**Background**

A demolition contractor strips out concrete floors, walls and linings inside buildings that stay partly in use. Handheld breakers wear out its crews and put them under falling rubble. It wants a remote-controlled tracked demolition robot of the one-tonne class, steered by sight from a radio console. The contractor runs its own machines and repairs them in its own workshop.

**Goals**

- Deliver at least 200 J a blow with a hydraulic breaker. Other tools weigh up to 200 kg and take 45 l/min at 150 bar.
- Reach at least 3.4 m out from the axis about which it turns, and 4.0 m up.
- Work all round without moving its tracks.
- On a level floor, stand without tipping with the heaviest tool at full reach in any direction.
- Travel at 2.5 km/h and climb ramps of 30 degrees.

**Constraints**

- It passes a doorway 900 mm wide, with room to steer by sight.
- It weighs no more than 1,500 kg with its breaker, for goods lifts and floors.
- Power is 15 kW from a 400 V three-phase site socket, 32 A, IEC 60309.
- A stop on the console, a stop on the machine or a lost radio link must cut the drive, and every limb must stay where it is. The stop circuit meets ISO 13849, category 3.
- It works in rubble, dust and spray water, under falling debris.
- Wear parts and hoses are renewed with ordinary workshop tools.
- About 150 machines are built a year.

The maker is a builder of mobile machinery that cuts, forms, welds, machines, paints and assembles. Its suppliers cover castings, forgings, plastics, rubber, hydraulics and electronics.

---

**A long arm on a narrow machine**

The doorway and the reach pull against each other. I want about 60 mm each side to steer, so the body may be some 780 mm wide. By my estimate, the stretched arm with a 200 kg tool makes 900 kg·m about the slew axis. Over a total of 1,325 kg, that puts the centre of gravity 0.68 m out, far beyond the tracks.

To bring it back over them, ballast would have to raise the total to 900 / 0.385 = 2,340 kg, and the limit is 1,500. So the machine needs legs. Sliding beams would spread it but need separate jacks. A leg that swings down does both with one cylinder, and folds up within the width. Four legs put the feet 765 mm to each side and 714 mm ahead and behind. At full swing they lift the machine about 138 mm.

**Oil for every limb**

The tools need oil anyway. Electric spindles would add a second power system, and would take the breaker's shocks on their screws. One 15 kW motor therefore drives one pump: 18 cm³ × 2,900 rpm = 52 l/min. At 200 bar that would be 17.4 kW, so the pump has a power limiter. A tool at 45 l/min and 150 bar takes 11.3 kW.

When cylinder 2 (70/45) retracts, it returns 1.70 × 52 = 89 l/min. The cooler is therefore rated for 100 l/min and the filter for 110.

**Three links rather than two**

Two links with a 1.1 m tool would each be about 1.1 m long for the reach asked. The first, upright on a 772 mm pivot, would stand 1.87 m high. It would also leave little choice of posture for a given tool position. Three links of 570, 1,307 and 888 mm keep the first joint low and add a free posture for working through openings. The pivot stands high so that the lowered arm slews over the covers.

With the elbow at its 62° limit and the next joint bent back 18°, the chisel's tip lies 3.66 m from the arm's pivot. That pivot is 95 mm ahead of the slew axis.

**Torque at each axis**

These are at 200 bar, with the 200 kg tool stretched out and its centre 0.4 m past the tool pin:

- Arm 1: cylinder 80/40 pulls 75.4 kN on a 124 mm lever, 9.35 kNm against about 8.5 needed. This is the tightest axis of the arm.
- Arm 2: 77 kN on 230 mm, 17.7 kNm against 6.9.
- Arm 3: 77 kN on 95 mm, 7.3 kNm against 3.1.
- Tool tilt: about 4.3 kNm through its links, against 0.8.
- Tracks: two motors of 650 Nm on a 126 mm radius pull 10.3 kN. A 30° ramp asks 6.5 kN of weight and about 1.1 kN of rolling drag. Ballasted to 1,552 kg, as the check below asks, that becomes 7.6 and 1.3 kN, still within the pull.
- Legs: two front feet share 13 kN, which is 3.8 kNm a leg against 5.6. With the arm over a corner one foot may take 9 kN, or 5.2 kNm. The same ballast makes it 4.1 kNm for each front leg, and up to 9.6 kN or 5.5 kNm at the corner. At full lift the cylinder gives only 4.3 kNm, so the legs are set before the arm stretches out.

Load-holding valves keep the cylinders in place when pressure goes.

**Turning without end**

Two slewing cylinders would be simpler but could not turn all round. A ball ring with 85 teeth and a 17-tooth pinion multiply the motor's 680 Nm to 3.4 kNm, and its brake's 960 Nm to 4.8. The motor can still turn the stretched arm uphill on a cross slope of about 20°. Under 8.8 kNm of tilting moment the worst of the twelve inner M12 screws sees 4M/(nD) = 10 kN.

Oil crosses in a central swivel, current in a slip ring above it. A sheet guard closes off ring and pinion from rubble.

**A cast base and plate limbs**

The ring needs a stiff, flat deck, and the tracks and legs need accurate seats. A welded tub would have to be relieved of stress before milling. At 150 a year a pattern pays, so the base is a steel casting: an upturned tub with a 20 mm deck and side walls of 11 mm at the rim. It is cast deck upward over one core, with 1° of draft and milling stock on deck, rim and sides.

Arms, legs and the frames of turret and tracks are laser-cut S355 plate, bent where needed and welded. Each arm is a box, closed over most of its length, because the slew drive twists it. Turned bosses and tubes spread the pin loads into the thin plates.

**Pivots that can be renewed**

A plain pin works loose in its lugs under hammering, and then the arm must be rebored. The main pivots therefore have 40 mm pins with slit sleeves, which a bolt draws up a cone until they grip the lug. All movement then stays in greased bronze bushes. At 250 bar cylinder 1 pushes with 126 kN. Where the M16 threads weaken the pin, that is 126,000 / (2 × 1,050) = 60 MPa of double shear. The pins are turned from 42CrMo4.

**Tracks that swallow a stone**

Each rubber belt is tensioned with 6 kN. An accumulator lets the idler yield from 13.8 kN, above the 12.9 kN that the track motor's peak can make. Over 28 mm of recoil one ram pushes 35 cm³ into the 75 cm³ of gas that both tracks share. Squeezed slowly, the gas rises to 110 × 75/40 = 206 bar, or 26 kN. A sudden jam heats it and goes higher, which is to be tested. The inner rail alone carries the hub motor against that, so it is 15.88 mm plate; its bending under that pull has yet to be worked out. With stones in both belts at once, each idler yields only half as far at that force. A sudden full recoil would make about 110 × (75/40)^1.4 = 265 bar, above the accumulator's 250, so the tension block has a relief valve set to 230. What it lets out, the tension valve puts back.

**Covers and oil on a slope**

The side covers are 4 mm ASA, thermoformed. A metre-long injection mould is out of proportion to 150 sets. They lift off by hand from two catches. The turret has a 15.88 mm steel shroud round its back and sides.

The tank's roof rises under the breather. With oil at the sight glass and 30° nose up, the surface there stays some 30 mm below the roof.

**Hoses, leads and the stop circuit**

Hoses inside the arm would be protected but slow to change. They run outside, in rubber-lined clamps, under guards at the couplings. The supply lead hangs from a hinged arm that keeps it off the tracks.

The machine's stop button and the radio receiver's contacts lie in both channels of a safety relay. It drops two contactors in series and the supply to all valve coils.

**Order of assembly and service**

Swivel, ring and slew motor go onto the base. The power pack and valves rise into it on the belly plate. Track units, tank, cabinet, turret, front legs, arm, rear frame and rear legs follow, and the plastic covers go on last. A 430 × 230 mm hatch in the belly gives access to pump, swivel and the slew motor's hoses.

**Check against the brief**

- Blow energy: met, 254 J. Tool supply: the pump gives 45 l/min, to be tested at full tool pressure. With a limit of 150 bar at the valves, the tool itself would get less by the drop in the hoses. That limit is therefore adjustable up to 180 bar, and is set by a gauge at the tool's coupling. At 45 l/min the 15 kW reach only 200 bar at the pump, less its losses.
- 200 kg tool: by calculation arm 1 has 10% to spare, and less with the heavier fork, so this lift is to be tested.
- Reach: met, 3.75 m out and 4.4 m up.
- All-round work: met for slewing. Arm 2, driven down over the rear, can hit the body. Angle sensors on arm and slew ring, not in the model yet, must stop it short.
- Standing at full reach: missed. The centre of gravity comes to about 0.70 m ahead of the machine's middle, against foot pins at 0.714 and the soles' edges at 0.807. If the machine weighs only its specified mass, it comes nearer 0.79. That is no working reserve, and there is no reach limiter. Ballast at the middle must bring the machine to 1,500 kg with its breaker, 1,552 with this tool: 0.70 × 1,325 / 1,552 = 0.60 m. Room for it, the strength of the legs under it and the hold of their cylinders at full lift have to be worked out. Angle and pressure sensors must hold the arm in until all four feet press on the floor, and keep the legs down while it is out.
- Speed: met, 792 mm a turn at one turn a second, 2.85 km/h.
- 30° ramp: pull met, grip and balance to be tested.
- Doorway: met, 775 mm over the screw heads, 62 mm each side. With the breaker folded in, the joint between second and third link stands 2.13 m high, so a low door needs the arm carried lower.
- Mass: met, 1,133 kg by specification. The sum of the pieces comes nearer 1,270, which a weighing must settle. The ballast then fills it up to 1,500, the limit, with the heavier fork and brackets counted in.
- Supply: met, 28 A for the motor and under 1 A for the controls, on 32.
- Stop circuit, sealing and covers under falling debris: to be tested. Category 3 also asks for a fault analysis of the circuit, with valves and brakes, which is still to be done.
- Workshop repair: met for pins, bushes, arm hoses and chisel. A hub motor, or a hose to it, needs its track frame off. For belts, rollers and the hoses in base and legs it isn't shown; a trial change of each must settle it.
- 150 a year: the processes suit it; not costed.

Two more weak spots remain. The leg hoses bend on as little as some 30 mm, tighter than hose makers advise. The end brackets must be deep enough for the makers' radius, which lengthens the machine. The fork at arm 2's tip has the least margin of the arm, an estimated 323 MPa at the slew brake's torque against 355, and past yield at a notch where its back ends, still to be tested. It needs thicker side plates and a smoother end to the back, sized for fatigue too; their weight eats into arm 1's spare.

The model below doesn't have the ballast, the sensors that hold arm and legs, the deeper end brackets or the stronger fork yet. All of them must be in it before release.

design.py (build123d, millimetres) builds the pieces and their assembly, and ends with product, the parts list, where each made piece names the folder of its shop programs. Its other words: bodies: what moves as one, the first standing still; joins: how the copies of a body hold; joints: a tree, each at 0 in the pose drawn; stops: copies that meet at the end of a range; loops: pins that close a linkage; couples: gears, screws, belts and cables; order: each copy with the way it comes from, and how far; show: about six seconds of the product at work; yearly: how many are made in a year; spec: the ratings, loads, sizes and flows of such a product; drives: what moves each axis; tools: tool points with their payload; harnesses: wires and cables with their ends, holds and runs, cut to length. Part 1 of 6:

FILE: design.py
"""Remote-controlled tracked demolition robot, one-tonne class: 15 kW, three-part arm, four legs, hydraulic breaker.

X runs toward the rear, Y toward the machine's right, Z up. A link of the arm is drawn in its own XY plane,
X along the link from its first pin, Z across the machine toward its left.
"""
import math
from collections import defaultdict, namedtuple
from functools import cache

from build123d import *


# ---------------------------------------------------------------- Stock and threads
T3, T5, T6, T8, T10, T13, T16, T19, T25 = 3.04, 4.76, 6.35, 7.94, 9.53, 12.7, 15.88, 19.05, 25.4  # sheet and plate
BEND_R = {T3: 5, T5: 9, T6: 10, T8: 20, T16: 50}  # inside radius of each
PITCH = {3: 0.5, 4: 0.7, 5: 0.8, 6: 1, 8: 1.25, 10: 1.5, 12: 1.75, 16: 2}
CLEAR = {3: 3.4, 4: 4.5, 5: 5.5, 6: 6.6, 8: 9, 10: 11, 12: 13.5, 16: 17.5}
WELD_PLAY = 0.3  # of a boss or tube in its laser-cut hole
BOTH = (1, -1)


def polar(r, angle, about=(0, 0)):
    return about[0] + r * math.cos(math.radians(angle)), about[1] + r * math.sin(math.radians(angle))


def ring_of(count, d, first=0):
    return [polar(d / 2, first + k * 360 / count) for k in range(count)]


def grid(xs, ys):
    return [(x, y) for x in xs for y in ys]


# ---------------------------------------------------------------- Body and covers
HALF_WIDTH = 385
BODY_HEIGHT = 854
SLEW_X = -110
COVER_WALL = 4
HEM_Z = 331  # lower edge of the skirts
TURRET_OPENING = 302  # radius of the covers' opening round the turret
# The left flank: x, height of the shoulder, y and height of the crown, height on the middle line
FLANK = [(-480, 428, 340, 464, 484), (-360, 461, 340, 495, 515), (-240, 492, 340, 526, 546), (-120, 522, 339, 555, 575), (0, 550, 335, 582, 602),
         (120, 576, 328, 611, 631), (240, 601, 316, 652, 672), (360, 625, 296, 724, 744), (480, 648, 272, 804, 828), (600, 668, 262, 820, 845)]
SHOULDER_R, CROWN_R = 40, 60
SCOOP = [(-112, 474), (-96, 446), (260, 426), (260, 530)]  # floor of the recess in the side cover: x, z
SCOOP_DEPTH = 7
COVER_INNER = 112  # y of the side cover's inner edge
COVER_TRIM = [(-300, 391, 8), (282, 391, 30), (335, 452, 70), (510, 480, 8), (537, 660, 0), (554, 735, 100), (554, 860, 0), (-410, 860, 0), (-410, 470, 0), (-352, 456, 30)]  # x, z, corner radius
NOSE_X, NOSE_R, NOSE_SEAM, NOSE_INNER = -562, 56, -301, 236
NOSE_TOP = [(-520, 444), (-300, 498)]  # two points of its sloping top: x, z
NOSE_RAKE, NOSE_DRAFT = 24, 4
COVER_SCREW_Z, SKIRT_EDGE = 352, 409
SKIRT_END, SKIRT_TOP, SKIRT_R = 614, 694, 44
SKIRT_SEAM, SEAM_STRAP = [(491, HEM_Z), (510, 496)], (478, 526, 398, 456)  # x, z
SKIRT_TRIM = [(NOSE_SEAM + 1, HEM_Z), *((x - 1, z) for x, z in SKIRT_SEAM), (325, 470, 70), (274, SKIRT_EDGE, 30), (NOSE_SEAM + 1, SKIRT_EDGE)]
TAIL_TRIM = [(SKIRT_SEAM[0][0] + 1, HEM_Z, 0), (602, HEM_Z, 0), (602, 682, 32), (542, 682, 4), (535, 620, 8), (510, 620, 4), (497, 530, 4), (513, 514, 8)]
CATCH_XS, CATCH_WIDTH, CATCH_WALL, CATCH_SLOT, BARB, BARB_RAMP = (-200, 190), 40, 4, (349, 358), 2.5, 50
SKIRT_SCREWS, NOSE_SCREWS = (-270, 548), (-435, -335)
PANEL_X, HOOP_D, HOOP_WALL, HOOP_R = 560, 31.75, 3, 80
HOOP_LINE = [(338, 660), (240, BODY_HEIGHT - HOOP_D / 2)]  # its corners on one side: y, z
TOP_PANEL = [(165, 626), (255, 662), (478, 814), (PANEL_X - T3, 826), (PANEL_X - T3, 782)]  # its underside: x, z
TOP_SCREWS, TOP_RIB_Y, RIB_FOOT = grid((-72, 72), [797]), 96, 632
FRONT_BOW, REAR_BOW = 6, 8  # the sections of the flank at which they stand
HOOD = [(-596, 325), (-553, 325), (-503, 440), (-345, 480)]  # its underside: x, z
HOOD_SCREWS = grid([-580], (-120, 120))
CABLE_ARM_PIVOT, CABLE_ARM_DROOP, CABLE_ARM = (632, 792), 60, (470, 50, 52)  # length, width, depth
LEAD_CLIP, CABLE_ARM_PIN, CABLE_ARM_LOCK = (380, -9), 15, (25, -45)  # the first: along and across the arm; the last: radius and angle of the bolt that clamps it in a slot
LEAD_HOLE, STOP_AT = (0, 742), (-85, 736)  # in the rear panel: y, z
GLAND_THREAD, GLAND_ENTRY, GLAND_HOLE = 32, 15, 32.2  # cable glands M32 x 1.5 to EN 62444, with the long entry thread
PLUG_AT, PLUG_LENGTH = (841, -104, 0), 165

# ---------------------------------------------------------------- Base, cast in one piece
BASE_X, BASE_Y, BASE_Z, DECK_Z = 600, 198, 70, 325
DECK, SIDE_WALL, END_WALL, CAST_STOCK, CAST_DRAFT = 20, 11, 13, 4, 1
PARTING_Z, PARTING_STOCK = 200, 5.8
SEAT_Z = 213  # lower edge of the leg brackets' seats
MOTOR_BAY, VALVE_BAY = (120, 577, 151), (-562, -422, 151)  # openings in the deck: x from, x to, half their width
HATCH, HATCH_LAP = (-315, 115, 115), 24
HATCH_SCREWS = grid((HATCH[0], sum(HATCH[:2]) / 2, HATCH[1]), (-HATCH[2] - HATCH_LAP / 2, HATCH[2] + HATCH_LAP / 2))
DRAIN_YS, DRAIN_D = (-50, 0, 50), 30  # they also let the motor's air in
RAMP = [(546, BASE_Z), (608, 190)]  # the tub's ends are cut away along this line: x, z
BELLY_SCREWS = grid((-520, -290, 10, 200, 505), (-188, 188))
BRACKET_BOLTS, END_PORT_Z, SLEEVE_RISE = grid((-70, 70), (236, 286)), 264, 14
DOWELS, DOWEL, BASE_EARTH = grid((-105, 105), [END_PORT_Z]), (16, 28), (108, 98)
DECK_JIG, SIDE_JIG, JIG_SINK = grid((-400, -260, 40), (-135, 135)), grid((-440, 60, 475), (95, 270)), (20, 5)  # sunk holes that hold it on the mill
END_PORTS = grid((-22, 22), (END_PORT_Z - 15, END_PORT_Z + 15))
SHELF_Z, SHELF_Y = DECK_Z + T5, HALF_WIDTH - 2 * COVER_WALL
CATCH_BACK = SHELF_Y - T5 - CATCH_WALL
SHELF_SCREWS, PANEL_SCREWS = grid((-500, -330, 105), [170]), [(588, 170), (588, 290)]

# ---------------------------------------------------------------- Tracks: rubber belt 180 x 72 x 34
BELT_WIDTH, BELT_PITCH, BELT_LINKS, SPROCKET_TEETH = 180, 72, 34, 11
AXLE_Z, BELT_INSIDE, BELT_BACK = 147, 112, 133  # radii over the treads, inside, and between the treads
TRACK_Y = HALF_WIDTH - BELT_WIDTH / 2
SPROCKET_X = 398
IDLER_X = SPROCKET_X - BELT_PITCH * (BELT_LINKS - SPROCKET_TEETH) / 2
RAIL_GAP = 114
RAIL_IN, RAIL_OUT = TRACK_Y - RAIL_GAP / 2, TRACK_Y + RAIL_GAP / 2
INNER_RAIL = T16  # its tail alone carries the hub motor against the belt's pull
TRACK_SPACER = RAIL_IN - INNER_RAIL - BASE_Y
FRAME_FRONT, FRAME_REAR, FRAME_LOW, FRAME_HIGH = -388, 225, 54, 232
ROLLER_D, ROLLER_XS = 80, (-205, -20, 165)
ROLLER_Z = AXLE_Z - BELT_INSIDE + ROLLER_D / 2
TRACK_BOLTS, RAM_PORT = [(-225, 190), (-100, 125), (-100, 195), (120, 125), (120, 195), (265, 160)], (-190, 147)
COVER_POSTS, TRACK_COVER_Y = [(-135, 160), (203, 135), (203, 185)], 380
TRACK_COVER = [(372, 46), (TRACK_COVER_Y, 112), (TRACK_COVER_Y, 208), (358, 246)]  # its outside: y, z
YOKE_X, BULKHEAD_X, FORK_HEIGHT, IDLER_TRAVEL, TAKE_UP = -306, -150, 60, 28, 14
FORK_SHOE, FORK_PLAY = (80, 96), 0.5  # length, height
TENSION_REACH, HUB_SEAT = BULKHEAD_X - YOKE_X - T16, (RAIL_GAP - T19) / 2
MOTOR_BOLTS, SPROCKET_BOLTS, HUB_D, MOTOR_TAIL = ring_of(6, 155, 30), ring_of(8, 172), 150, 120

# ---------------------------------------------------------------- Pivots: expanding pins in flanged bushes
PIN_D, PIN_PLAY, BUSH_D, BUSH_FLANGE, TUBE_D = 40, 0.08, 46, 2, 60
BUSH_PRESS, BUSH_PLAY = 0.07, 0.1  # pressing takes most of the play out of the bore
BOSS_D, BOSS_SPIGOT, BOSS_RISE, SLEEVE_GRIP, SLEEVE_CAP = 66, 54, T6, 12, 4.5
END_PLAY, EYE_WIDTH = 0.5, 60
LONG_TUBE, SHORT_TUBE = 58, 50  # half their lengths
WIDE_FORK, NARROW_FORK = LONG_TUBE + BUSH_FLANGE + END_PLAY, SHORT_TUBE + BUSH_FLANGE + END_PLAY
SMALL_PIN, SMALL_RUNNING, SMALL_BOSS, SMALL_EYE = 30, 30.18, 44, 40
EYE_BUSHES = {PIN_D: ("Eye bush", BUSH_D, 68), SMALL_PIN: ("Small bush", 36, 51)}  # for each pin: its bush, the bush's seat, the outside of the eye
NIPPLE_THREAD = (8, 1)

# ---------------------------------------------------------------- Legs: X from the pivot to the foot, Y outward
LEG_X, LEG_PIVOT = 714, (185, 245)  # y, z
LEG_WEB, LEG_HALF, LEG_TAPER, LEG_TIP = 70, 66.5, 1.8, 642
FOOT_PIN, LEG_ROD_PIN, LEG_BASE_PIN = (595, 26), (500, -5), (118, -59)
BRACKET_HALF, FOOT_TUBE, FOOT_TUBE_D, BRACKET_JIG = 54, 52, 48, grid((-122, 122), [290])
BRACKET_COVER, BRACKET_COVER_SCREWS = (45, 50), grid((-35, 35), (END_PORT_Z - 40, END_PORT_Z + 40))  # over the hand hole: half its width and height
FOOT_WIDTH, FOOT_DROP, FOOT_FLAT, FOOT_TOE = 186, 100, 78, (122, 30)
FOOT_STOP, FOOT_BLOCK = 16, (12, 70)  # from the foot's pin: X of the stop, Y of the block's edges
SOLE_X, SOLE_HOLES = -40, (-42, 42)  # its middle, from the foot's pin; Z of the holes in each toe
LEG_RANGE, FOOT_RANGE, LEG_DOWN = (0, 115), (-30, 0), 100.8

# ---------------------------------------------------------------- Slew and turret, about the slew axis
RING_TEETH, PINION_TEETH, MODULE, BACKLASH = 85, 17, 5, 0.2
PINION_X = SLEW_X - MODULE * (RING_TEETH + PINION_TEETH) / 2
RACE, RING_HEIGHT, RING_FACE, BALL_CIRCLE = 56, 64, 45, 328
RACEWAY = [(BALL_CIRCLE, 25), (BALL_CIRCLE + 14, 32), (BALL_CIRCLE, 39)]
RING_GROOVE, RING_PILOT, RING_SEAT, PILOT_DEPTH, PILOT_PLAY = 222, 262, (320, 392), 3, 0.06  # the inner race is centred in a groove of the deck, the geared race in the turret's floor
INNER_BOLTS, OUTER_BOLTS = ring_of(12, 285), ring_of(16, 365, 11.25)
RING_NIPPLES, WELL_DRAINS, WELL_DRAIN = [polar(182.5, a) for a in (157.5, 202.5)], ring_of(4, 220), 24  # in the turret's floor; in the deck, inside the ring
SLEW_BOLTS, SLEW_SEAT, SLEW_FLANGE, SLEW_PORT = [polar(66, a) for a in (70, 110, 250, 290)], (156, 4), 8, (38, -154)
SLEW_OPENING, SLEW_SHIFT = 104, 15  # the motor slides forward from under the ring, and lifts out
STEM_D, STEM_PILOT, STEM_NUTS, HOUSING_D, HOUSING_FLAT, FLOOR_OPENING = 76, 110, 50, 116, 54, 140  # STEM_NUTS: the radius at which its hose nuts end
SWIVEL_SEAL = (HOUSING_D - 8, 20)  # its bore as cut, and its thickness
SWIVEL_BOLTS, DRIVE_PIN, CORE_SCREW = ring_of(4, 134, 45), (-90, 0), (-81, 9)  # the last: its z, and the flat of the slip ring's stalk that it bears on
SWIVEL_TOP, SWIVEL_PORTS, SLIP_RING_SCREWS, PINION_SEAT = 195, [(140, -50, 24), (220, -50, 33), (60, -50, 33)], ring_of(2, 70, 90), 2  # a port: angle, z, size
SLIP_RING_STALK, SLIP_RING_CASE = 300, (56, 42)
# The guard round ring and pinion: its radius, a corner of its nose (x, y, r), and the angle that its flanks face
GUARD_R, GUARD_NOSE, GUARD_FOOT = 225, (-268, 50, 42), (30, 18)  # a foot: its size, and from the wall to its screw
GUARD_FLANK = math.degrees(math.atan2(GUARD_NOSE[1], GUARD_NOSE[0]) - math.acos((GUARD_R - GUARD_NOSE[2]) / math.hypot(*GUARD_NOSE[:2])))
GUARD_FEET, GUARD_STEPS = {-1: (GUARD_FLANK, 150), 1: (33, 0)}, {-1: (GUARD_FLANK, 72), 1: (43, 0)}  # of each half: the angle that the wall faces there, and how far along it
TURRET_PORTS = [(0, 112), (0, 158)]  # in the swivel's housing: y, and height above the deck
FLOOR_Z = DECK_Z + RING_HEIGHT - PILOT_DEPTH
FLOOR_TOP, FLOOR_DRAINS = FLOOR_Z + T25, [polar(240, side * a) for a in (45, 90, 118) for side in BOTH]  # they drain outside the guard
GUARD_TOP = FLOOR_Z - 2 - T3
TURRET_WEBS = (-238, 30)  # in the machine's x
SHROUD_R, SHROUD_Y, SHROUD_FRONT, SHROUD_SEAM = 290, 278, -85, 650
SHROUD_TOP = [(SHROUD_FRONT - 1, 822), (62, 839), (SHROUD_R + 1, 797)]
POST_X, POST, SHROUD_SCREW_Z = -55, (38.1, 19.05), 674
BAND_SCREWS = [(17, 561), (187, 597)]  # on its left side: x, z
RAIL_D, RAIL_WALL, RAIL_R, RAIL_Y = 22.225, 2.5, 45, 228
ROOF = [(-268, 892), (70, 940), (196, 894)]  # its underside: x, z
GREASER_SCREWS, GREASER_DEPTH, LAMP_SCREWS = grid((-32, 32), (-34, 34)), 102, grid([0], (-20, 20))
GREASE_OUTLET, GREASE_INLET = (24, -63, 26), (70, -104, 70)  # on the pump; on the breaker
WING_Y = 130  # outer face of the plate under each roof
LAMP_AT, GREASER_AT, MODULE_AT = (-240, 815), (-153, 830), (14, 815)

# ---------------------------------------------------------------- Arm: the pins in each link's own plane, and its angle as it stands
ARM_FOOT, CYLINDER_1_FOOT = (-205, 772), (-6, 772)  # on the turret: x, z; so high that the lowered arm slews over the covers
ARM_1_ANGLE, ARM_2_ANGLE, ARM_3_ANGLE, LINK_ANGLE, TOOL_ANGLE = 40, 135, 238, 199, 317
ARM_1_TIP, ARM_1_EAR, ARM_1_HORN = (570, 0), (640, -119), (-142, 114)
ARM_2_TIP, ARM_2_LIFT, ARM_2_BELLY = (1307, -18), (261, 37), (502, 116)
ARM_3_TIP, ARM_3_LINK, ARM_3_EAR, ARM_3_HORN = (888, 0), (790, 0), (185, 149), (-3, -137)
LINK_TIP, LINK_ROD, HOLDER_EAR = (336, 0), (233, -68), (54, -238)
ARM_1_RANGE, ARM_2_RANGE, ARM_3_RANGE, TOOL_RANGE = (-2, 101), (-33, 45), (-121, 2), (-118, 2)  # for a reach of 3.75 m forward and 4.4 m upward
LINK_SWING = (-97.5, 1.5)  # of the side links over the tool's range
ARM_1_IN, ARM_2_IN, ARM_3_IN, PUSH_LINK_IN = 47.5, WIDE_FORK, 42, 24  # half the width between the side plates
ARM_1_OUT, ARM_2_OUT, ARM_3_OUT, LINK_OUT = ARM_1_IN + T10, ARM_2_IN + T8, ARM_3_IN + T6, NARROW_FORK + T16
ARM_1_END_R, ARM_1_EDGES, ARM_1_BOX, WEB_INSET = 62, (56, -74), (50, 520), 6  # the Y of its front and rear edges; the X between which it is closed
ARM_2_TOP, ARM_2_BOTTOM, ARM_3_BACK, ARM_3_BELLY = -76, 38, -58, 62
ARM_3_BOX = (50, ARM_3_TIP[0] - 15)  # the X between which it is closed
# The web folds across the belly's end at the root, and down onto the tube at the tip
ARM_3_WEB = [(ARM_3_BOX[0], ARM_3_BELLY + WEB_INSET), (ARM_3_BOX[0], ARM_3_BACK + 16), (828, ARM_3_BACK + 16)]
BACK_FLANGE, ARM_2_BOX = 35, (62, 1225)  # the last: the X between which it is closed
# The web closes the box at both ends, and steps round the eye of cylinder 2
ARM_2_WEB = [(72, ARM_2_TOP + T5), (108, -16), (330, -16), (420, 26), (1128, 26), (1216, ARM_2_TOP + T5)]
CLAMP_POST, CLAMP_SPAN, ARM_1_CLAMP, ARM_2_CLAMP = 44, 66, (323, -22), (342, 0)
CLAMP_WIDTH, CLAMP_POST_D, CLAMP_BORE = 34, 19, 38  # the hoses make a bundle of 41
CLAMP_POSTS = grid([0], (-CLAMP_SPAN / 2, CLAMP_SPAN / 2))
ARM_2_CLIP, ARM_3_CLIP = (1180, 8), (250, 84)  # for the grease hose
BULKHEAD_U, COUPLING_AT, UNIONS = 1060, (85, 120), [(20, 100), (-10, 100)]  # on the bracket: Y, Z
HOSE_GUARD, HOSE_GUARD_SCREWS, LAMP_BRACKET_SCREWS = 230, grid((1030, 1150), [-28]), grid((762, 818), [-32])
HOLDER_LOCKS, LOCK_D, LOCK_SLEEVE, LOCK_BORE = [(104, -10), (108, -168)], 32, 46, 25
LOCK_SEAT, LOCK_PLAY, LOCK_CONE, COLLET_SLIT = 14, 0.25, (24.4, 18.8), (6.35, 26)  # the collets' seats in the holder, its side play, the pin's cone
ADAPTER_IN, ADAPTER_FACE, TOOL_AXIS, TOOL_PLATE, HOSE_NOTCH = 86, 166, -98, (278, 300), 116
ADAPTER_JIG = grid([125], (-60, -118))  # holes that hold the adapter on the mill
BREAKER_BOLTS = grid((-112, -58, 58, 112), (-131, 131))
# The breaker's body: distance from its top, half its depth, half its width, corner radius
BREAKER = [(30, 116, 92, 60), (150, 110, 86, 66), (280, 106, 78, 60), (400, 96, 70, 50), (520, 82, 66, 40), (645, 72, 66, 30)]
BREAKER_FLANGE, BREAKER_PORT = 32, (10, 128, 132)  # the port: X, Y, Z
BREAKER_NOSE, CHISEL_D, CHISEL_TIP, CHISEL_TRAVEL, CHISEL_FLAT = 700, 50, 940, 30, 18

# ---------------------------------------------------------------- Power pack, tank and cabinet
SHAFT_Z, MOTOR_FACE, BELL, MOUNT = 222, 149, 36, 20
MOTOR_LENGTH, TERMINAL_BOX = 410, 139  # from the motor's face to the end of its cowl, and to the middle of its terminal box
MOTOR_SHAFT, PUMP_SHAFT = 28, 41  # their lengths; the pump's keyed shaft plugs into the motor's hollow one, and draws out toward the swivel
MOTOR_FEET = grid((89, 267), (-108, 108))  # IEC 132M
FLANGE_BOLTS, PUMP_BOLTS = ring_of(4, 165, 45), ring_of(2, 106.4)  # IEC B14 FT165; SAE A
BASE_SECTIONS, ARM_SECTIONS = 7, 6
BASE_VALVE_AT, ARM_VALVE_AT, VALVE_SECTION, VALVE_HEIGHT, ACCUMULATOR_AT = (-470, 0), (-105, 468), 38, 85, (95, -78)
BELLY_CLIPS = grid((-50, 50), [154])
ELBOW, PORT_ROWS, BASE_VALVE_FEED, TENSION_PORTS = 30, (-22, 22), 147, {1: (2, -62, 62), -1: (136, -62, 62)}
BASE_ELBOWS = {"pump": (-BASE_VALVE_FEED, 20, 160, 22), "pressure": (-BASE_VALVE_FEED, -20, 196, 22), "return": (BASE_VALVE_FEED, 0, 196, 32)}  # X, Y, height, size
ARM_ELBOWS, ARM_VALVE_FEED = [(128, 135), (100, 45)], [(-167, DECK_Z + z - ARM_VALVE_AT[1], 34) for _, z in TURRET_PORTS]  # height and angle for each row of ports; pressure and return
# Inch tube in flareless fittings to SAE J514, with SAE J1926 studs: size 10 has 7/8-14 UNF at both ends, size 14 has 1 3/16-12 UN
Pipe = namedtuple("Pipe", "d wall thread pitch hexagon stud connector nut")
PIPES = {"Turret pipe": Pipe(15.875, 2, 22.225, 25.4 / 14, 25.4, 12.7, "Pressure connector", "Union nut"),
         "Return pipe": Pipe(22.225, 1.5, 30.16, 25.4 / 12, 34.9, 15, "Return connector", "Return union nut")}
PIPE_R, PIPE_BACK, PIPE_SEAT, UNION_NUT = 40, 135, 9, 12  # bend radius; x of the run across the turret; how deep a pipe sits in its fitting; half a nut's length
ADAPTER, STUB = 24, 16  # how far a connector stands out of its port, and the length of a fitting's thread
PUMP_INLET, INLET_RISE, PUMP_OUTLET, MOTOR_PORTS = (-106, -26, -BELL - 105), 28, (82, 4, -BELL - 70), (-16, 16)
PUMP_DRAIN, DRAIN_RISE, PUMP_SENSE, BASE_SENSE = (-80, 28, -BELL - 35), 45, (-44, 63, -BELL - 90), (38, 52)  # the last on both end plates of the base's valves: Y, Z
STEM_SENSE, HOUSING_SENSE, ARM_SENSE = (165, -80, 11), (*polar(48, 35), SWIVEL_TOP + 18), ((-128, 0), 97, 130)  # a port; a place; an elbow's foot, height and angle
BOX_X, BOX_Y, BOX_HEIGHT = (150, 530), (165, 358), 248  # tank on the left, cabinet on the right
BOX_Z = SHELF_Z + T3
BOX_TOP = BOX_Z + BOX_HEIGHT
BOX_SCREWS = grid((BOX_X[0] - 16, BOX_X[1] + 16), (208, 335))
TANK_DOME = [(408, BOX_TOP), (445, 660)]  # the roof rises between these to an air space under the breather: x, z
FILTER_AT, FILLER_AT, TANK_PORTS, FILTER_SCREWS = (325, 282), (480, 262), [(240, 372), (400, 450), (310, 500)], ring_of(2, 108)  # the ports: suction, sensor, the pump's case
DRAIN_AT, BAFFLE_X, BAFFLE_TOP = (495, 262), 280, 428
MANHOLE_AT, MANHOLE, MANHOLE_SCREWS, MANHOLE_PROUD, MANHOLE_GASKET = (262, 499), (96, 136), ring_of(6, 116), 3, (2, 1.7)  # the gasket: as cut, and squeezed
SIGHT_AT, SUCTION_BEND, SUCTION_LEAN = (-272, 545), (46, 49), 45  # in the tank's front: y, z; how far the elbow reaches out and down; its lean toward the pump
COOLER_Z, COOLER = 565, (300, 290, 62)
COOLER_SCREWS, COOLER_PORTS = grid((-135, 135), (-130, 130)), grid([-130], (-122, 122))
RETURN_THREAD, FILTER_PORT = (30, 2), (0, 58, 32)  # ISO 8434 size 22L
AIR_WAY, AIR_PITCH, AIR_ROWS = (246, 11), 15, 17  # through the core, and in line with them through the rear panel
# On the cabinet's back wall: x of each, z, width, height, depth
SWITCHGEAR = {"Main switch": ([478], 395, 72, 80, 70), "Contactor": ([485, 432], 512, 45, 84, 80), "Soft starter": ([370], 500, 55, 110, 80),
              "Circuit breaker": ([380], 390, 36, 84, 76), "Power supply": ([199], 503, 63, 125, 121), "Safety relay": ([247], 503, 22.5, 99, 121)}
DIN_RAIL, END_CLAMP = (35, 27, 7.5, 1), 6  # EN 60715 TH35-7.5: over the brims, over the hat, deep, thick; the width of an end clamp
DIN_RAILS = {"Long DIN rail": ("Power supply", "Safety relay"), "Short DIN rail": ("Circuit breaker",)}  # what clips onto each; the other devices are screwed to the wall
ON_RAIL = [name for names in DIN_RAILS.values() for name in names]
HANDLE_AT, HANDLE_SCREWS = (205, SWITCHGEAR["Main switch"][1]), grid([0], (-25, 25))  # in the rear panel: y, z
BOARD_AT, BOARD, BOARD_HOLES, STANDOFF = (225, 398), (110, 80, 1.6), grid((-50, 50), (-35, 35)), 8
SOCKETS = {"J1": (-42, -20), "J2": (-28, 22), "J3": (38, -20), "J4": (42, 0), "J5": (-27, -20), "J6": (-12, -20), "J7": (3, -20), "J8": (38, 20)}
WALL_Y, MOTOR_GLAND, LOOM_GLAND, SUPPLY_GLAND = BOX_Y[0] + T3, (290, 530), (318, 452), (430, 315)
WALL_EARTHS = {"supply": (424, 430, -1), "motor": (328, 556, -1), "power supply": (276, 458, 1), "door": (322, 368, 1)}  # x, z, and whether the wire leaves upward
OUTER_EARTH, ROOF_EARTH, DOOR_EARTH, PANEL_EARTH, STUD_COLLAR = (215, 365), (500, 190), (330, 385), (270, 700), 3  # on wall, hood, door and rear panel
DOOR_SCREWS = grid((BOX_X[0] + 14, BOX_X[1] - 14), (BOX_Z + 50, BOX_Z + 135, BOX_TOP - 28)) + grid([sum(BOX_X) / 2], (BOX_TOP - 16, COVER_SCREW_Z))
GASKET, GASKET_SHUT, SPACER_D = 3, 2, 10  # the foam as cut, and as the door's spacers let it be squeezed
RECEIVER_AT, RECEIVER_SCREWS, RECEIVER_SOCKETS = (320, 262), grid([0], (-48, 48)), (8, -20)
MODULE_BOX, MODULE_DEPTH, MODULE_GLAND = (54, -112, 64), 72, 48  # the turret's sealed box about its board: half its width, its bottom, its top; the gland's distance from the wing plate
MODULE_SCREWS = grid((-34, 34), (MODULE_BOX[1] - 10, MODULE_BOX[2] + 10))


def swung(point, angle, about):
    return polar(math.dist(point, about), angle + bearing_of(about, point), about)


def bearing_of(a, b):
    return math.degrees(math.atan2(b[1] - a[1], b[0] - a[0]))


def lever(pivot, a, b):
    """How far the line through two points passes from a pivot."""
    return abs(math.dist(a, pivot) * math.sin(math.radians(bearing_of(a, b) - bearing_of(a, pivot))))


def on_link(origin, angle, point):
    return polar(math.hypot(*point), angle + bearing_of((0, 0), point), origin)


# The pins as the arm stands: x, z
ARM_2_FOOT, CYLINDER_1_HEAD, CYLINDER_2_FOOT = (on_link(ARM_FOOT, ARM_1_ANGLE, p) for p in (ARM_1_TIP, ARM_1_EAR, ARM_1_HORN))
ARM_3_FOOT, CYLINDER_2_HEAD, CYLINDER_3_FOOT = (on_link(ARM_2_FOOT, ARM_2_ANGLE, p) for p in (ARM_2_TIP, ARM_2_LIFT, ARM_2_BELLY))
TOOL_PIN, LINK_PIN, CYLINDER_3_HEAD, CYLINDER_4_FOOT = (on_link(ARM_3_FOOT, ARM_3_ANGLE, p) for p in (ARM_3_TIP, ARM_3_LINK, ARM_3_EAR, ARM_3_HORN))
KNUCKLE_PIN, CYLINDER_4_HEAD = (on_link(LINK_PIN, LINK_ANGLE, p) for p in (LINK_TIP, LINK_ROD))
PUSH_PIN = on_link(TOOL_PIN, TOOL_ANGLE, HOLDER_EAR)
PUSH_LINK = math.dist(KNUCKLE_PIN, PUSH_PIN)

# ---------------------------------------------------------------- Cylinders
BAR, BOOST, TANK_BAR, MOTOR_WATTS, MOTOR_RPM = 200, 250, 0.1, 15000, 2900
TRACK_TORQUE, SLEW_MOTOR_TORQUE, TENSION_FORCE, BLOW = 650, 680, 6000, 254  # N m, N m, N, J
Ram = namedtuple("Ram", "bore rod tube pin base_eye rod_eye neck port pads nipples closed drawn open")


def lengths(fixed, moving, pivot, swing):
    """From pin to pin: closed, as it stands, and open."""
    ends = sorted(math.dist(fixed, swung(moving, angle, pivot)) for angle in swing)
    return math.floor(ends[0] - 0.5), math.dist(fixed, moving), math.ceil(ends[1] + 0.5)


RAM_PINS = {"Cylinder 1": (CYLINDER_1_FOOT, CYLINDER_1_HEAD, ARM_FOOT, ARM_1_RANGE),
            "Cylinder 2": (CYLINDER_2_FOOT, CYLINDER_2_HEAD, ARM_2_FOOT, ARM_2_RANGE),
            "Cylinder 3": (CYLINDER_3_FOOT, CYLINDER_3_HEAD, ARM_3_FOOT, ARM_3_RANGE),
            "Cylinder 4": (CYLINDER_4_FOOT, CYLINDER_4_HEAD, LINK_PIN, LINK_SWING),
            "Leg cylinder": (LEG_BASE_PIN, LEG_ROD_PIN, (0, 0), LEG_RANGE)}
# neck: from the barrel's end to the rod's pin, closed; it leaves a head of 33 to 43 mm for guide, seal and wiper. port: X, Y, Z of the hose's nut
# pads: X of the two pads for a guard, which are tapped before they are welded on, and their Y; nipples: the angle of each eye's grease nipple
RAMS = {"Cylinder 1": Ram(80, 40, 92, PIN_D, EYE_WIDTH, 2 * (WIDE_FORK - END_PLAY), 56, (200, 0, 56), None, (180, 20), *lengths(*RAM_PINS["Cylinder 1"])),
        "Cylinder 2": Ram(70, 45, 82, PIN_D, EYE_WIDTH, EYE_WIDTH, 48, (331, -30, 46), ((156, 346), 55), (120, 250), *lengths(*RAM_PINS["Cylinder 2"])),
        "Cylinder 3": Ram(70, 40, 82, PIN_D, EYE_WIDTH, EYE_WIDTH, 78, (330, -14, 52), None, (175, 60), *lengths(*RAM_PINS["Cylinder 3"])),
        "Cylinder 4": Ram(63, 35, 73, PIN_D, EYE_WIDTH, 2 * (NARROW_FORK - END_PLAY), 108, (400, 26, 42), ((110, 400), -48), (180, 0), *lengths(*RAM_PINS["Cylinder 4"])),
        "Leg cylinder": Ram(63, 35, 73, SMALL_PIN, 2 * (BRACKET_HALF - T13 - END_PLAY), SMALL_EYE, 50, (62, 39, 25), ((150, 280), 52), (200, 300), *lengths(*RAM_PINS["Leg cylinder"]))}
RAM_FLOOR, PISTON, PORT_WAY = 42, 32, {"Cylinder 1": 1}  # the other ports point toward the barrel's eye
# A guard on a rod: X of its two rows of screws, X of its tail
ROD_GUARDS = {"Cylinder 2": ((-36, -16), -412, 46), "Cylinder 4": ((-94, -54), -520, 74)}
ROD_SCREW_ZS, SLIDE_PAD, SLIDE_PLAY, SLIDE_INSET = (-20, 20), (24, 5.7), 0.25, 18
ROD_SEATS = {name: RAMS[name].pads[1] + math.copysign(T3 + SLIDE_PLAY + SLIDE_PAD[1], RAMS[name].pads[1]) for name in ROD_GUARDS}

# ---------------------------------------------------------------- Turned pieces: outside and bore, as (diameter, z)
PIN_SPANS = {"Turret pin": WIDE_FORK + T19, "Arm 1 pin": ARM_1_OUT + BOSS_RISE, "Wide pin": ARM_2_OUT + BOSS_RISE, "Arm 3 pin": ARM_3_OUT + BOSS_RISE, "Link pin": LINK_OUT}
PIN_THREAD, SHAFT_THREAD, LOCK_THREAD, POST_THREAD = (16, 28), (10, 20), (12, 28), (8, 16)  # size, depth
SLEEVE_SLIT, PINION_FACE, PINION_HUB, SPLINE = (3.175, 9), 48, 42, (8, 36, 40, 7)  # straight splines to ISO 14: count, inside, outside, width
CONE = (37, 33)  # of a pin's end, over 10 mm
LIP = EYE_WIDTH / 2 + END_PLAY


def chamfered(d, z0, z1, c=0.5):
    """A plain diameter with both ends broken; a negative c is a bore's."""
    return [(d - 2 * c, z0), (d, z0 + abs(c)), (d, z1 - abs(c)), (d - 2 * c, z1)]


def both_ends(half):
    """A profile from its upper half."""
    return [(d, -z) for d, z in half[::-1]] + half


def boss_profile(reach):
    return [(BOSS_SPIGOT - 1, -reach), (BOSS_SPIGOT, 0.5 - reach), (BOSS_SPIGOT, 0), (BOSS_D, 0), (BOSS_D, BOSS_RISE - 2), (BOSS_D - 4, BOSS_RISE)], chamfered(PIN_D, -reach, BOSS_RISE, -0.8)


def tube_profile(d, bore, z0, z1):
    return chamfered(d, z0, z1), chamfered(bore, z0, z1, -0.8)


def bush_profile(seat, bore, length):
    """Two go into each eye, and the grease enters between them."""
    return [(seat - 1, -length), (seat + BUSH_PRESS, 1.5 - length), (seat + BUSH_PRESS, -0.5), (seat - 1, 0)], chamfered(bore, -length, 0, -0.8)


def pin_profile(half):
    shoulder = half - SLEEVE_GRIP - 1
    return both_ends([(PIN_D - PIN_PLAY, shoulder - 1.5), (CONE[0] + 0.4, shoulder), (CONE[1], shoulder + 11)]), ()


def clipped_profile(half):
    """Pressed into its lugs; grooves to DIN 471."""
    d = SMALL_PIN + 0.04
    return both_ends([(d, half + 0.2), (28.6, half + 0.2), (28.6, half + 1.8), (d, half + 1.8), (d, half + 4), (d - 2, half + 5)]), ()


WHEEL_HALF, WHEEL_SEAL = 54, (30, 47, 7)  # lip seal to DIN 3760
WHEEL_BORE = both_ends([(40, 32), (46.98, 32), (46.98, WHEEL_HALF - 0.8), (48.6, WHEEL_HALF)])  # N7, for two bearings 6204 and their seals
LOCK_GRIP, LOCK_HALF, COLLET = ADAPTER_IN + T16, ADAPTER_IN - LOCK_PLAY, T16 + LOCK_SEAT - 1
TURNED = {
    "Arm 1 boss": boss_profile(ARM_1_OUT - LIP), "Arm 2 boss": boss_profile(ARM_2_OUT - LIP), "Fork boss": boss_profile(ARM_2_OUT - ARM_2_IN), "Arm 3 boss": boss_profile(ARM_3_OUT - LIP),
    "Long pivot tube": tube_profile(TUBE_D, BUSH_D, -LONG_TUBE, LONG_TUBE), "Short pivot tube": tube_profile(TUBE_D, BUSH_D, -SHORT_TUBE, SHORT_TUBE),
    "Pivot bush": ([(BUSH_D - 1, -36), (BUSH_D + BUSH_PRESS, -34.5), (BUSH_D + BUSH_PRESS, 0), (58, 0), (58, BUSH_FLANGE)], chamfered(PIN_D + BUSH_PLAY, -36, BUSH_FLANGE, -0.8)),
    "Eye bush": bush_profile(BUSH_D, PIN_D + BUSH_PLAY, EYE_WIDTH / 2 - 1.5), "Small bush": bush_profile(EYE_BUSHES[SMALL_PIN][1], SMALL_RUNNING, SMALL_EYE / 2 - 1),
    "Slide pad": (chamfered(SLIDE_PAD[0], 0, SLIDE_PAD[1], 1), ()),
    "Pin sleeve": ([(PIN_D - 0.8, -SLEEVE_GRIP), (PIN_D + 0.05, 1 - SLEEVE_GRIP), (PIN_D + 0.05, 0.5), (46, 0.5), (46, SLEEVE_CAP - 1), (44, SLEEVE_CAP)],
                   [(CONE[0], -SLEEVE_GRIP), (CONE[1] - 0.6, -0.5), (CLEAR[16], -0.5), (CLEAR[16], SLEEVE_CAP)]),
    **{name: pin_profile(half) for name, half in PIN_SPANS.items()},
    "Leg boss": tube_profile(TUBE_D, PIN_D, 0, PIN_SPANS["Wide pin"] - WIDE_FORK), "Leg cylinder boss": tube_profile(SMALL_BOSS, SMALL_PIN, 0, BRACKET_HALF - SMALL_EYE / 2 - END_PLAY),
    "Foot tube": tube_profile(FOOT_TUBE_D, EYE_BUSHES[SMALL_PIN][1], -FOOT_TUBE, FOOT_TUBE),
    "Leg cylinder pin": clipped_profile(BRACKET_HALF), "Foot pin": clipped_profile(FOOT_TUBE + END_PLAY + T10),
    "Bracket sleeve": tube_profile(38, CLEAR[16], 0, LEG_X + BRACKET_HALF + SLEEVE_RISE - BASE_X - T13),
    "Track spacer": tube_profile(44, CLEAR[12], 0, TRACK_SPACER),
    "Cover post": (chamfered(22, 0, TRACK_COVER_Y - T3 - RAIL_OUT - T8), ()), "Clamp post": (chamfered(CLAMP_POST_D, 0, CLAMP_POST), ()),
    "Track roller": (both_ends([(50, 27), (ROLLER_D - 4, 27), (ROLLER_D, 29), (ROLLER_D, WHEEL_HALF - 2), (ROLLER_D - 4, WHEEL_HALF)]), WHEEL_BORE),
    "Idler hub": (chamfered(69, -WHEEL_HALF, WHEEL_HALF, 1), WHEEL_BORE),
    "Wheel shaft": (both_ends([(25, 32), (20.01, 32), (20.01, RAIL_GAP / 2 - 1), (18, RAIL_GAP / 2)]), ()),
    "Dust cap": ([(26, 0), (WHEEL_SEAL[0], 1.5), (WHEEL_SEAL[0], 8.5), (50, 8.5), (50, 10.5), (49, 11)], chamfered(20.2, 0, 11, -0.4)),
    "Holder sleeve": (chamfered(LOCK_SLEEVE, -LOCK_HALF, LOCK_HALF),
                      both_ends([(LOCK_BORE, LOCK_HALF - LOCK_SEAT), (LOCK_D, LOCK_HALF - LOCK_SEAT), (LOCK_D, LOCK_HALF - 0.8), (LOCK_D + 1.6, LOCK_HALF)])),
    "Lock pin": (both_ends([(LOCK_CONE[0] + 0.4, LOCK_GRIP - COLLET - 2), (LOCK_CONE[1] + 0.2, LOCK_GRIP - COLLET + 27)]), ()),
    "Lock collet": ([(LOCK_D - 0.8, -COLLET), (LOCK_D + 0.05, 1 - COLLET), (LOCK_D + 0.05, 0.5), (38, 0.5), (38, SLEEVE_CAP - 1), (36, SLEEVE_CAP)],
                    [(LOCK_CONE[0], -COLLET), (LOCK_CONE[1], 28 - COLLET), (CLEAR[12], 28 - COLLET), (CLEAR[12], SLEEVE_CAP)]),
    "Slew pinion": (chamfered(MODULE * (PINION_TEETH + 2), 0, PINION_FACE), [(SPLINE[1] + 3, 0), (SPLINE[1], 1.5), (SPLINE[1], PINION_HUB), (53, PINION_HUB), (54, PINION_HUB + 0.5), (54, PINION_FACE - 0.5), (55, PINION_FACE)]),
    "Tank port": (chamfered(38, 0, 14), ()),
    "Cable arm pin": (chamfered(CABLE_ARM_PIN - 0.4, -CABLE_ARM[1] / 2, CABLE_ARM[1] / 2), ()),
    "Bell housing": ([(128, -BELL), (130, 1 - BELL), (130, -26), (146, -14), (198, -14), (200, -13), (200, -1), (198, 0)],
                     [(83.55, -BELL), (82.55, 0.5 - BELL), (82.55, -4), (130, -4), (130, -0.5), (131, 0)]),
}


# ================================================================ Sketch and feature helpers
def rounded(corners):
    """A polygon; a corner (x, y, r) is rounded with that radius."""
    points, runs = [Vector(c[0], c[1]) for c in corners], []
    for k, here in enumerate(points):
        radius = corners[k][2] if len(corners[k]) > 2 else 0
        back, on = (points[k - 1] - here).normalized(), (points[(k + 1) % len(points)] - here).normalized()
        half = math.radians(back.get_angle(on)) / 2
        leg = radius / math.tan(half)
        runs.append((here + back * leg, here + (back + on).normalized() * (radius / math.sin(half) - radius), here + on * leg) if radius else (here,))
    return closed(runs)


def contour(circles):
    """The outline that runs anticlockwise round circles (x, y, r) as a belt would; a negative radius is a hollow, 0 a corner."""
    normals, runs = [], []
    for a, b in zip(circles, circles[1:] + circles[:1]):
        normals.append(math.atan2(b[1] - a[1], b[0] - a[0]) - math.acos((a[2] - b[2]) / math.dist(a[:2], b[:2])))
    for k, (x, y, r) in enumerate(circles):
        way = math.copysign(1, r)
        sweep = way * (way * (normals[k] - normals[k - 1]) % math.tau)
        runs.append([Vector(x + r * math.cos(a), y + r * math.sin(a)) for a in (normals[k - 1] + sweep * f for f in ((0, 0.5, 1) if r else (0,)))])
    return closed(runs)


def closed(runs):
    """The face inside corners and three-point arcs that straight lines join."""
    edges = []
    for run, following in zip(runs, runs[1:] + runs[:1]):
        if len(run) == 3:
            edges.append(Edge.make_three_point_arc(*run))
        if (following[0] - run[-1]).length > 1e-6:
            edges.append(Edge.make_line(run[-1], following[0]))
    face = Face(Wire(edges))
    return face if face.normal_at().Z > 0 else -face


def beside(line, gaps):
    """The open polyline that lies to the left of another, each segment by its gap."""
    points = [Vector(*p) for p in line]
    lefts = [Vector(0, 0, 1).cross((b - a).normalized()) for a, b in zip(points, points[1:])]
    moved = [points[0] + lefts[0] * gaps[0]]
    for point, m, n, g, h in zip(points[1:], lefts, lefts[1:], gaps, gaps[1:]):
        c = m.dot(n)
        moved.append(point + (m * (g - c * h) + n * (h - c * g)) / (1 - c * c))
    return [(p.X, p.Y) for p in moved + [points[-1] + lefts[-1] * gaps[-1]]]


def folded(line, t):
    """The section of sheet that is bent along a polyline; the metal lies to the left of it."""
    other, r = beside(line, [t] * (len(line) - 1)), BEND_R[t]
    lefts = [(b[0] - a[0]) * (c[1] - b[1]) > (b[1] - a[1]) * (c[0] - b[0]) for a, b, c in zip(line, line[1:], line[2:])]
    near = [line[0], *((*p, r + t * left) for p, left in zip(line[1:], lefts)), line[-1]]
    far = [other[0], *((*p, r + t * (not left)) for p, left in zip(other[1:], lefts)), other[-1]]
    return rounded(near + far[::-1])


def oblong(x0, x1, y0, y1, r=0):
    return rounded([(x0, y0, r), (x1, y0, r), (x1, y1, r), (x0, y1, r)])


def pad(sketch, start, end, plane=Plane.XY, mode=Mode.ADD):
    """Extrudes a sketch between two levels above a plane."""
    extrude(plane.offset(start) * sketch, amount=end - start, dir=plane.z_dir, mode=mode)

def pocket(sketch, start, end, plane=Plane.XY):
    pad(sketch, start, end, plane, Mode.SUBTRACT)


def rounds(centres, d, start, end, plane=Plane.XY, mode=Mode.ADD):
    """A round boss at each centre, between two levels above a plane."""
    with Locations([plane.location * Pos(c[0], c[1], (start + end) / 2) for c in centres]):
        Cylinder(d / 2, abs(end - start), mode=mode)


def holes(centres, d, start, end, plane=Plane.XY):
    rounds(centres, d, start, end, plane, Mode.SUBTRACT)


def turned(profile, plane=Plane.XY, mode=Mode.ADD):
    """Revolves a profile of (diameter, z) about a plane's normal."""
    revolve(plane.location * (Plane.XZ * rounded([(p[0] / 2, *p[1:]) for p in profile])), Axis(plane.origin, plane.z_dir), mode=mode)


def tapped(centres, d, depth, plane):
    """Blind tapped holes down from a plane, drilled three pitches deeper than their thread."""
    core, deep = tap_drill(d), depth + 3 * PITCH[d]
    section = Plane.XZ * rounded([(0, 0), (d / 2, 0), (d / 2, -depth), (core / 2, -depth), (core / 2, -deep), (0, -deep - 0.3 * core)])
    with Locations([plane.location * Pos(c[0], c[1]) for c in centres]):
        add(Solid.revolve(section, 360, Axis.Z), mode=Mode.SUBTRACT)


def tap_drill(d):
    return round(d - PITCH[d] + 0.01, 1)


def hexagon(across):
    return rounded(ring_of(6, across / math.cos(math.pi / 6)))


def facing(at, way):
    """A plane at a point, its normal along a way."""
    return Plane(origin=at, z_dir=way)


def mirrored(piece, about=Plane.XZ):
    with BuildPart() as part:
        mirror(piece, about)
    return part.part


def pair(sketch, inner, outer, plane=Plane.XY, mode=Mode.ADD):
    """The same extrusion on both sides of a plane."""
    for side in BOTH:
        pad(sketch, side * inner, side * outer, plane, mode)


def slope(a, b):
    """The plane through two points (x, z) that runs across the machine: X from a toward b, Y across."""
    way = Vector(b[0] - a[0], 0, b[1] - a[1])
    return Plane(origin=(a[0], 0, a[1]), x_dir=way, z_dir=way.cross(Vector(0, 1, 0)))


def channel(half, back, tip, t):
    """A U section about the second axis: its back outside at one level, the tips of its flanges at another."""
    line = [(-half, tip), (-half, back), (half, back), (half, tip)]
    return folded(line if tip > back else line[::-1], t)


def bent_tube(corners, d, wall, radius):
    path = Wire.make_polygon(corners, close=False)
    with BuildPart() as part:
        with BuildLine():
            FilletPolyline(corners, radius=radius)
        with BuildSketch(facing(corners[0], path.tangent_at(0))):
            Circle(d / 2)
            Circle(d / 2 - wall, mode=Mode.SUBTRACT)
        sweep()
    return part.part


def lathed(outside, bore=()):
    """Revolves what lies between two profiles that rise along Z."""
    turned(outside + (list(bore) or [(0, outside[0][1]), (0, outside[-1][1])])[::-1])


def gear_outline(teeth, module, backlash):
    """Involute teeth of 20 degrees."""
    pitch, base = module * teeth / 2, module * teeth / 2 * math.cos(math.radians(20))
    root, tip, edges = pitch - 1.25 * module, pitch + module, []
    involute = lambda r: math.tan(math.acos(min(base / r, 1))) - math.acos(min(base / r, 1))
    half = lambda r: math.degrees((math.pi * module / 2 - backlash) / (2 * pitch) + involute(pitch) - involute(r))
    radii = [max(base, root) + (tip - max(base, root)) * f for f in (0, 0.15, 0.4, 0.7, 1)]
    for middle in (k * 360 / teeth for k in range(teeth)):
        up, down = ([Vector(*polar(r, middle + way * half(r))) for r in radii] for way in (-1, 1))
        spread = half(root) + math.degrees(0.36 * module / root) * (base > root)  # the hob leaves a fillet
        feet = [Vector(*polar(root, middle + a)) for a in (-spread, spread, 360 / teeth - spread)]
        edges += [Edge.make_spline(up), Edge.make_line(up[-1], down[-1]), Edge.make_spline(down[::-1]), Edge.make_line(*feet[1:])]
        for start, foot in zip((up[0], down[0]), feet) if base > root else ():
            knee = start.normalized() * (root + 0.55 * module)
            edges += [Edge.make_line(start, knee), Edge.make_tangent_arc(knee, -start.normalized(), foot)]
    return Face(Wire(edges))


def nipple(at, way, d=16, long=18):
    """A hose's swivel nut on a unit's port; at is its free end."""
    pad(hexagon(d + 3), -long, 0, facing(at, way))


def elbow(foot, high, angle, d=16, plane=Plane.XY):
    """A hose's right-angle fitting on a port (x, y, z) of a face that looks along the plane's normal."""
    rounds([foot], d + 4, foot[2], high + d / 2 + 3, plane)
    nipple(plane.from_local_coords((*polar(ELBOW, angle, foot), high)), plane.from_local_coords(polar(1, angle)) - plane.origin, d - 2, ELBOW)


ACROSS = Plane(origin=(0, 0, 0), x_dir=(0, 0, -1), z_dir=(1, 0, 0))  # a link's cross-section: across, then Y


# ================================================================ Turned pieces
def plain_turning(name):
    with BuildPart() as part:
        lathed(*TURNED[name])
    return part.part


def tapped_turning(name, d, depth, ends=BOTH):
    outside, _ = TURNED[name]
    with BuildPart() as part:
        lathed(outside)
        for end in ends:
            tapped([(0, 0)], d, depth, facing((0, 0, outside[-1 if end > 0 else 0][1]), (0, 0, end)))
    return part.part


def threaded_turning(name, d):
    with BuildPart() as part:
        lathed(*TURNED[name])
        Hole(d / 2)
    return part.part


def pivot_tube(name):
    with BuildPart() as part:
        lathed(*TURNED[name])
        holes([(0, 0)], NIPPLE_THREAD[0], 0, TUBE_D, Plane.YZ)
    return part.part


def make_arm_1_boss():
    return plain_turning("Arm 1 boss")


def make_arm_2_boss():
    return plain_turning("Arm 2 boss")


def make_fork_boss():
    return plain_turning("Fork boss")


def make_arm_3_boss():
    return plain_turning("Arm 3 boss")


def make_pivot_bush():
    return plain_turning("Pivot bush")


def make_eye_bush():
    return plain_turning("Eye bush")


def make_small_bush():
    return plain_turning("Small bush")


def make_slide_pad():
    return threaded_turning("Slide pad", 6)


def make_leg_boss():
    return plain_turning("Leg boss")


def make_leg_cylinder_boss():
    return plain_turning("Leg cylinder boss")


def make_foot_tube():
    return pivot_tube("Foot tube")


def make_leg_cylinder_pin():
    return plain_turning("Leg cylinder pin")


def make_foot_pin():
    return plain_turning("Foot pin")


def make_bracket_sleeve():
    return plain_turning("Bracket sleeve")


def make_track_spacer():
    return plain_turning("Track spacer")


def make_track_roller():
    return plain_turning("Track roller")


def make_idler_hub():
    return plain_turning("Idler hub")


def make_dust_cap():
    return plain_turning("Dust cap")


def make_holder_sleeve():
    return plain_turning("Holder sleeve")


def make_long_pivot_tube():
    return pivot_tube("Long pivot tube")


def make_short_pivot_tube():
    return pivot_tube("Short pivot tube")


def make_turret_pin():
    return tapped_turning("Turret pin", *PIN_THREAD)


def make_arm_1_pin():
    return tapped_turning("Arm 1 pin", *PIN_THREAD)


def make_wide_pin():
    return tapped_turning("Wide pin", *PIN_THREAD)


def make_arm_3_pin():
    return tapped_turning("Arm 3 pin", *PIN_THREAD)


def make_link_pin():
    return tapped_turning("Link pin", *PIN_THREAD)


def make_wheel_shaft():
    return tapped_turning("Wheel shaft", *SHAFT_THREAD)


def make_lock_pin():
    return tapped_turning("Lock pin", *LOCK_THREAD)


def make_clamp_post():
    return tapped_turning("Clamp post", *POST_THREAD, [1])


def make_cable_arm_pin():
    return tapped_turning("Cable arm pin", *POST_THREAD)


def make_cover_post():
    return threaded_turning("Cover post", 8)


def make_tank_port():
    return threaded_turning("Tank port", 22)  # M22 x 1.5, ISO 9974


def slit_turning(name, width, depth):
    mouth = TURNED[name][0][0][1]
    with BuildPart() as part:
        lathed(*TURNED[name])
        for angle in (0, 90):
            pocket(Rot(0, 0, angle) * oblong(-PIN_D, PIN_D, -width / 2, width / 2), mouth, mouth + depth)
    return part.part


def make_pin_sleeve():
    """Its bolt draws it up the pin's cone, which spreads it in the lug; it is drawn spread."""
    return slit_turning("Pin sleeve", *SLEEVE_SLIT)


def make_lock_collet():
    """Spreads in the adapter's cheek and in the holder's sleeve at once, and so locks them without play; it is the part that wears."""
    return slit_turning("Lock collet", *COLLET_SLIT)


def splines(across, width):
    step = 360 / SPLINE[0]
    corners = ((across / 2, -width / 2), 0.5), ((across / 2, width / 2), 0.5), (polar(width / 2 / math.sin(math.radians(step / 2)), step / 2), 0)
    return rounded([(*swung(corner, step * k, (0, 0)), r) for k in range(SPLINE[0]) for corner, r in corners])


def make_slew_pinion():
    with BuildPart() as part:
        lathed(*TURNED["Slew pinion"])
        pad(gear_outline(PINION_TEETH, MODULE, BACKLASH), -1, PINION_FACE + 1, mode=Mode.INTERSECT)
        pocket(splines(*SPLINE[2:]), 0, PINION_HUB)
    return part.part


def make_bell_housing():
    with BuildPart() as part:
        lathed(*TURNED["Bell housing"])
        holes(FLANGE_BOLTS, CLEAR[10], -14, 0)
        tapped(PUMP_BOLTS, 10, 21, facing((0, 0, -BELL), (0, 0, -1)))
    return part.part


# ================================================================ Base
def plate(sketch, t, *drilled):
    """A flat piece; each further argument is (centres, diameter)."""
    with BuildPart() as part:
        pad(sketch, 0, t)
        for centres, d in drilled:
            holes(centres, d, 0, t)
    return part.part


def disc(d):
    return Face(Wire.make_circle(d / 2))


@cache
def base_core():
    rim = BASE_Z - CAST_STOCK
    (x0, z0), (x1, z1) = RAMP
    with BuildPart() as room:
        with BuildSketch(Plane.XY.offset(rim)) as plan:
            Rectangle(2 * (BASE_X - END_WALL), 2 * (BASE_Y - SIDE_WALL))
            with Locations(BELLY_SCREWS):
                Rectangle(30, 30, mode=Mode.SUBTRACT)
            fillet([v for v in plan.vertices() if abs(v.X) > 550], 20)
            fillet([v for v in plan.vertices() if abs(v.X) < 550], 7)
        extrude(amount=DECK_Z - DECK - rim)
        draft(room.faces().filter_by(Axis.Z, reverse=True), Plane.XY.offset(rim), CAST_DRAFT)
        fillet(room.edges().group_by(Axis.Z)[-1], 2.5)
        for end in BOTH:
            pad(rounded([(end * (x0 - 10), rim), (end * 620, rim), (end * 620, z1 + 3), (end * (x1 - 1), z1 + 3)]), -220, 220, Plane.XZ)
            extrude(Plane.XY.offset(rim) * oblong(*sorted((end * x0, end * 625)), SIDE_WALL - BASE_Y, BASE_Y - SIDE_WALL), z1 + 3 - rim, taper=CAST_DRAFT)
    return room.part


@cache
def base_block():
    """The outside of the casting, parted at half its height, with stock on deck, rim and sides."""
    rim, top = BASE_Z - CAST_STOCK, DECK_Z + CAST_STOCK
    x, y = BASE_X + PARTING_STOCK, BASE_Y + PARTING_STOCK
    with BuildPart() as part:
        for level in (top, rim):
            extrude(Plane.XY.offset(PARTING_Z) * oblong(-x, x, -y, y, 14), level - PARTING_Z, taper=CAST_DRAFT)
        for x0, x1, half in (MOTOR_BAY, VALVE_BAY):
            extrude(Plane.XY.offset(top) * oblong(x0, x1, -half, half, 34), -DECK - CAST_STOCK, taper=2, mode=Mode.SUBTRACT)
    return part.part


def make_base():
    """An upturned tub."""
    deck = Plane.XY.offset(DECK_Z)
    with BuildPart() as part:
        add(base_block())
        add(base_core(), mode=Mode.SUBTRACT)
        pad(oblong(-700, 700, -BASE_Y, BASE_Y), BASE_Z, DECK_Z, mode=Mode.INTERSECT)
        pair(oblong(-BASE_Y, BASE_Y, SEAT_Z, DECK_Z), BASE_X, 700, Plane.YZ, Mode.SUBTRACT)
        holes([(SLEW_X, 0)], STEM_PILOT, -DECK, 0, deck)
        holes(moved(WELL_DRAINS, SLEW_X, 0), WELL_DRAIN, -DECK, 0, deck)
        turned([(RING_PILOT, 0), (RING_PILOT, -PILOT_DEPTH - 0.5), (RING_GROOVE, -PILOT_DEPTH - 0.5), (RING_GROOVE, 0)], deck.shift_origin((SLEW_X, 0, DECK_Z)), Mode.SUBTRACT)
        pocket(contour([(PINION_X, 0, SLEW_OPENING / 2), (VALVE_BAY[1] - 5, 0, SLEW_OPENING / 2)]), -DECK, 0, deck)
        holes([(PINION_X, 0)], SLEW_SEAT[0], -SLEW_SEAT[1], 0, deck)
        for x, bolts, d in ((SLEW_X, INNER_BOLTS, 12), (SLEW_X, SWIVEL_BOLTS, CLEAR[10]), (PINION_X, SLEW_BOLTS, 10)):
            holes(moved(bolts, x, 0), d, -DECK, 0, deck)
        tapped(deck_screws(), 8, 13, deck)
        tapped([BASE_EARTH], 6, 13, deck)
        tapped([(x, -y) for x, y in BELLY_SCREWS], 8, 16, Plane((0, 0, BASE_Z), (1, 0, 0), (0, 0, -1)))
        holes(TRACK_BOLTS, 12, -BASE_Y, BASE_Y, Plane.XZ)
        holes([(SPROCKET_X, AXLE_Z)], MOTOR_TAIL + 4, -BASE_Y, BASE_Y, Plane.XZ)
        holes([RAM_PORT], 24, -BASE_Y, BASE_Y, Plane.XZ)
        holes(BRACKET_BOLTS, 16, -BASE_X, BASE_X, Plane.YZ)
        holes(DOWELS, DOWEL[0], -BASE_X, BASE_X, Plane.YZ)
        holes(END_PORTS, 24, -BASE_X, BASE_X, Plane.YZ)
        d, deep = JIG_SINK
        for face in jig_holes():
            turned([(0, 0), (d, 0), (d, -deep), (CLEAR[8], 0.3 * (CLEAR[8] - d) - deep), (CLEAR[8], -DECK), (0, -DECK)], face, Mode.SUBTRACT)
    return part.part


def jig_holes():
    return [facing((x, y, DECK_Z), (0, 0, 1)) for x, y in DECK_JIG] + [facing((x, side * BASE_Y, z), (0, side, 0)) for x, z in SIDE_JIG for side in BOTH]


def moved(points, x, y):
    return [(p[0] + x, p[1] + y) for p in points]


def deck_screws():
    return [(x, side * y) for x, y in SHELF_SCREWS + PANEL_SCREWS[:1] for side in BOTH] + HOOD_SCREWS + guard_screws(-1) + guard_screws(1)
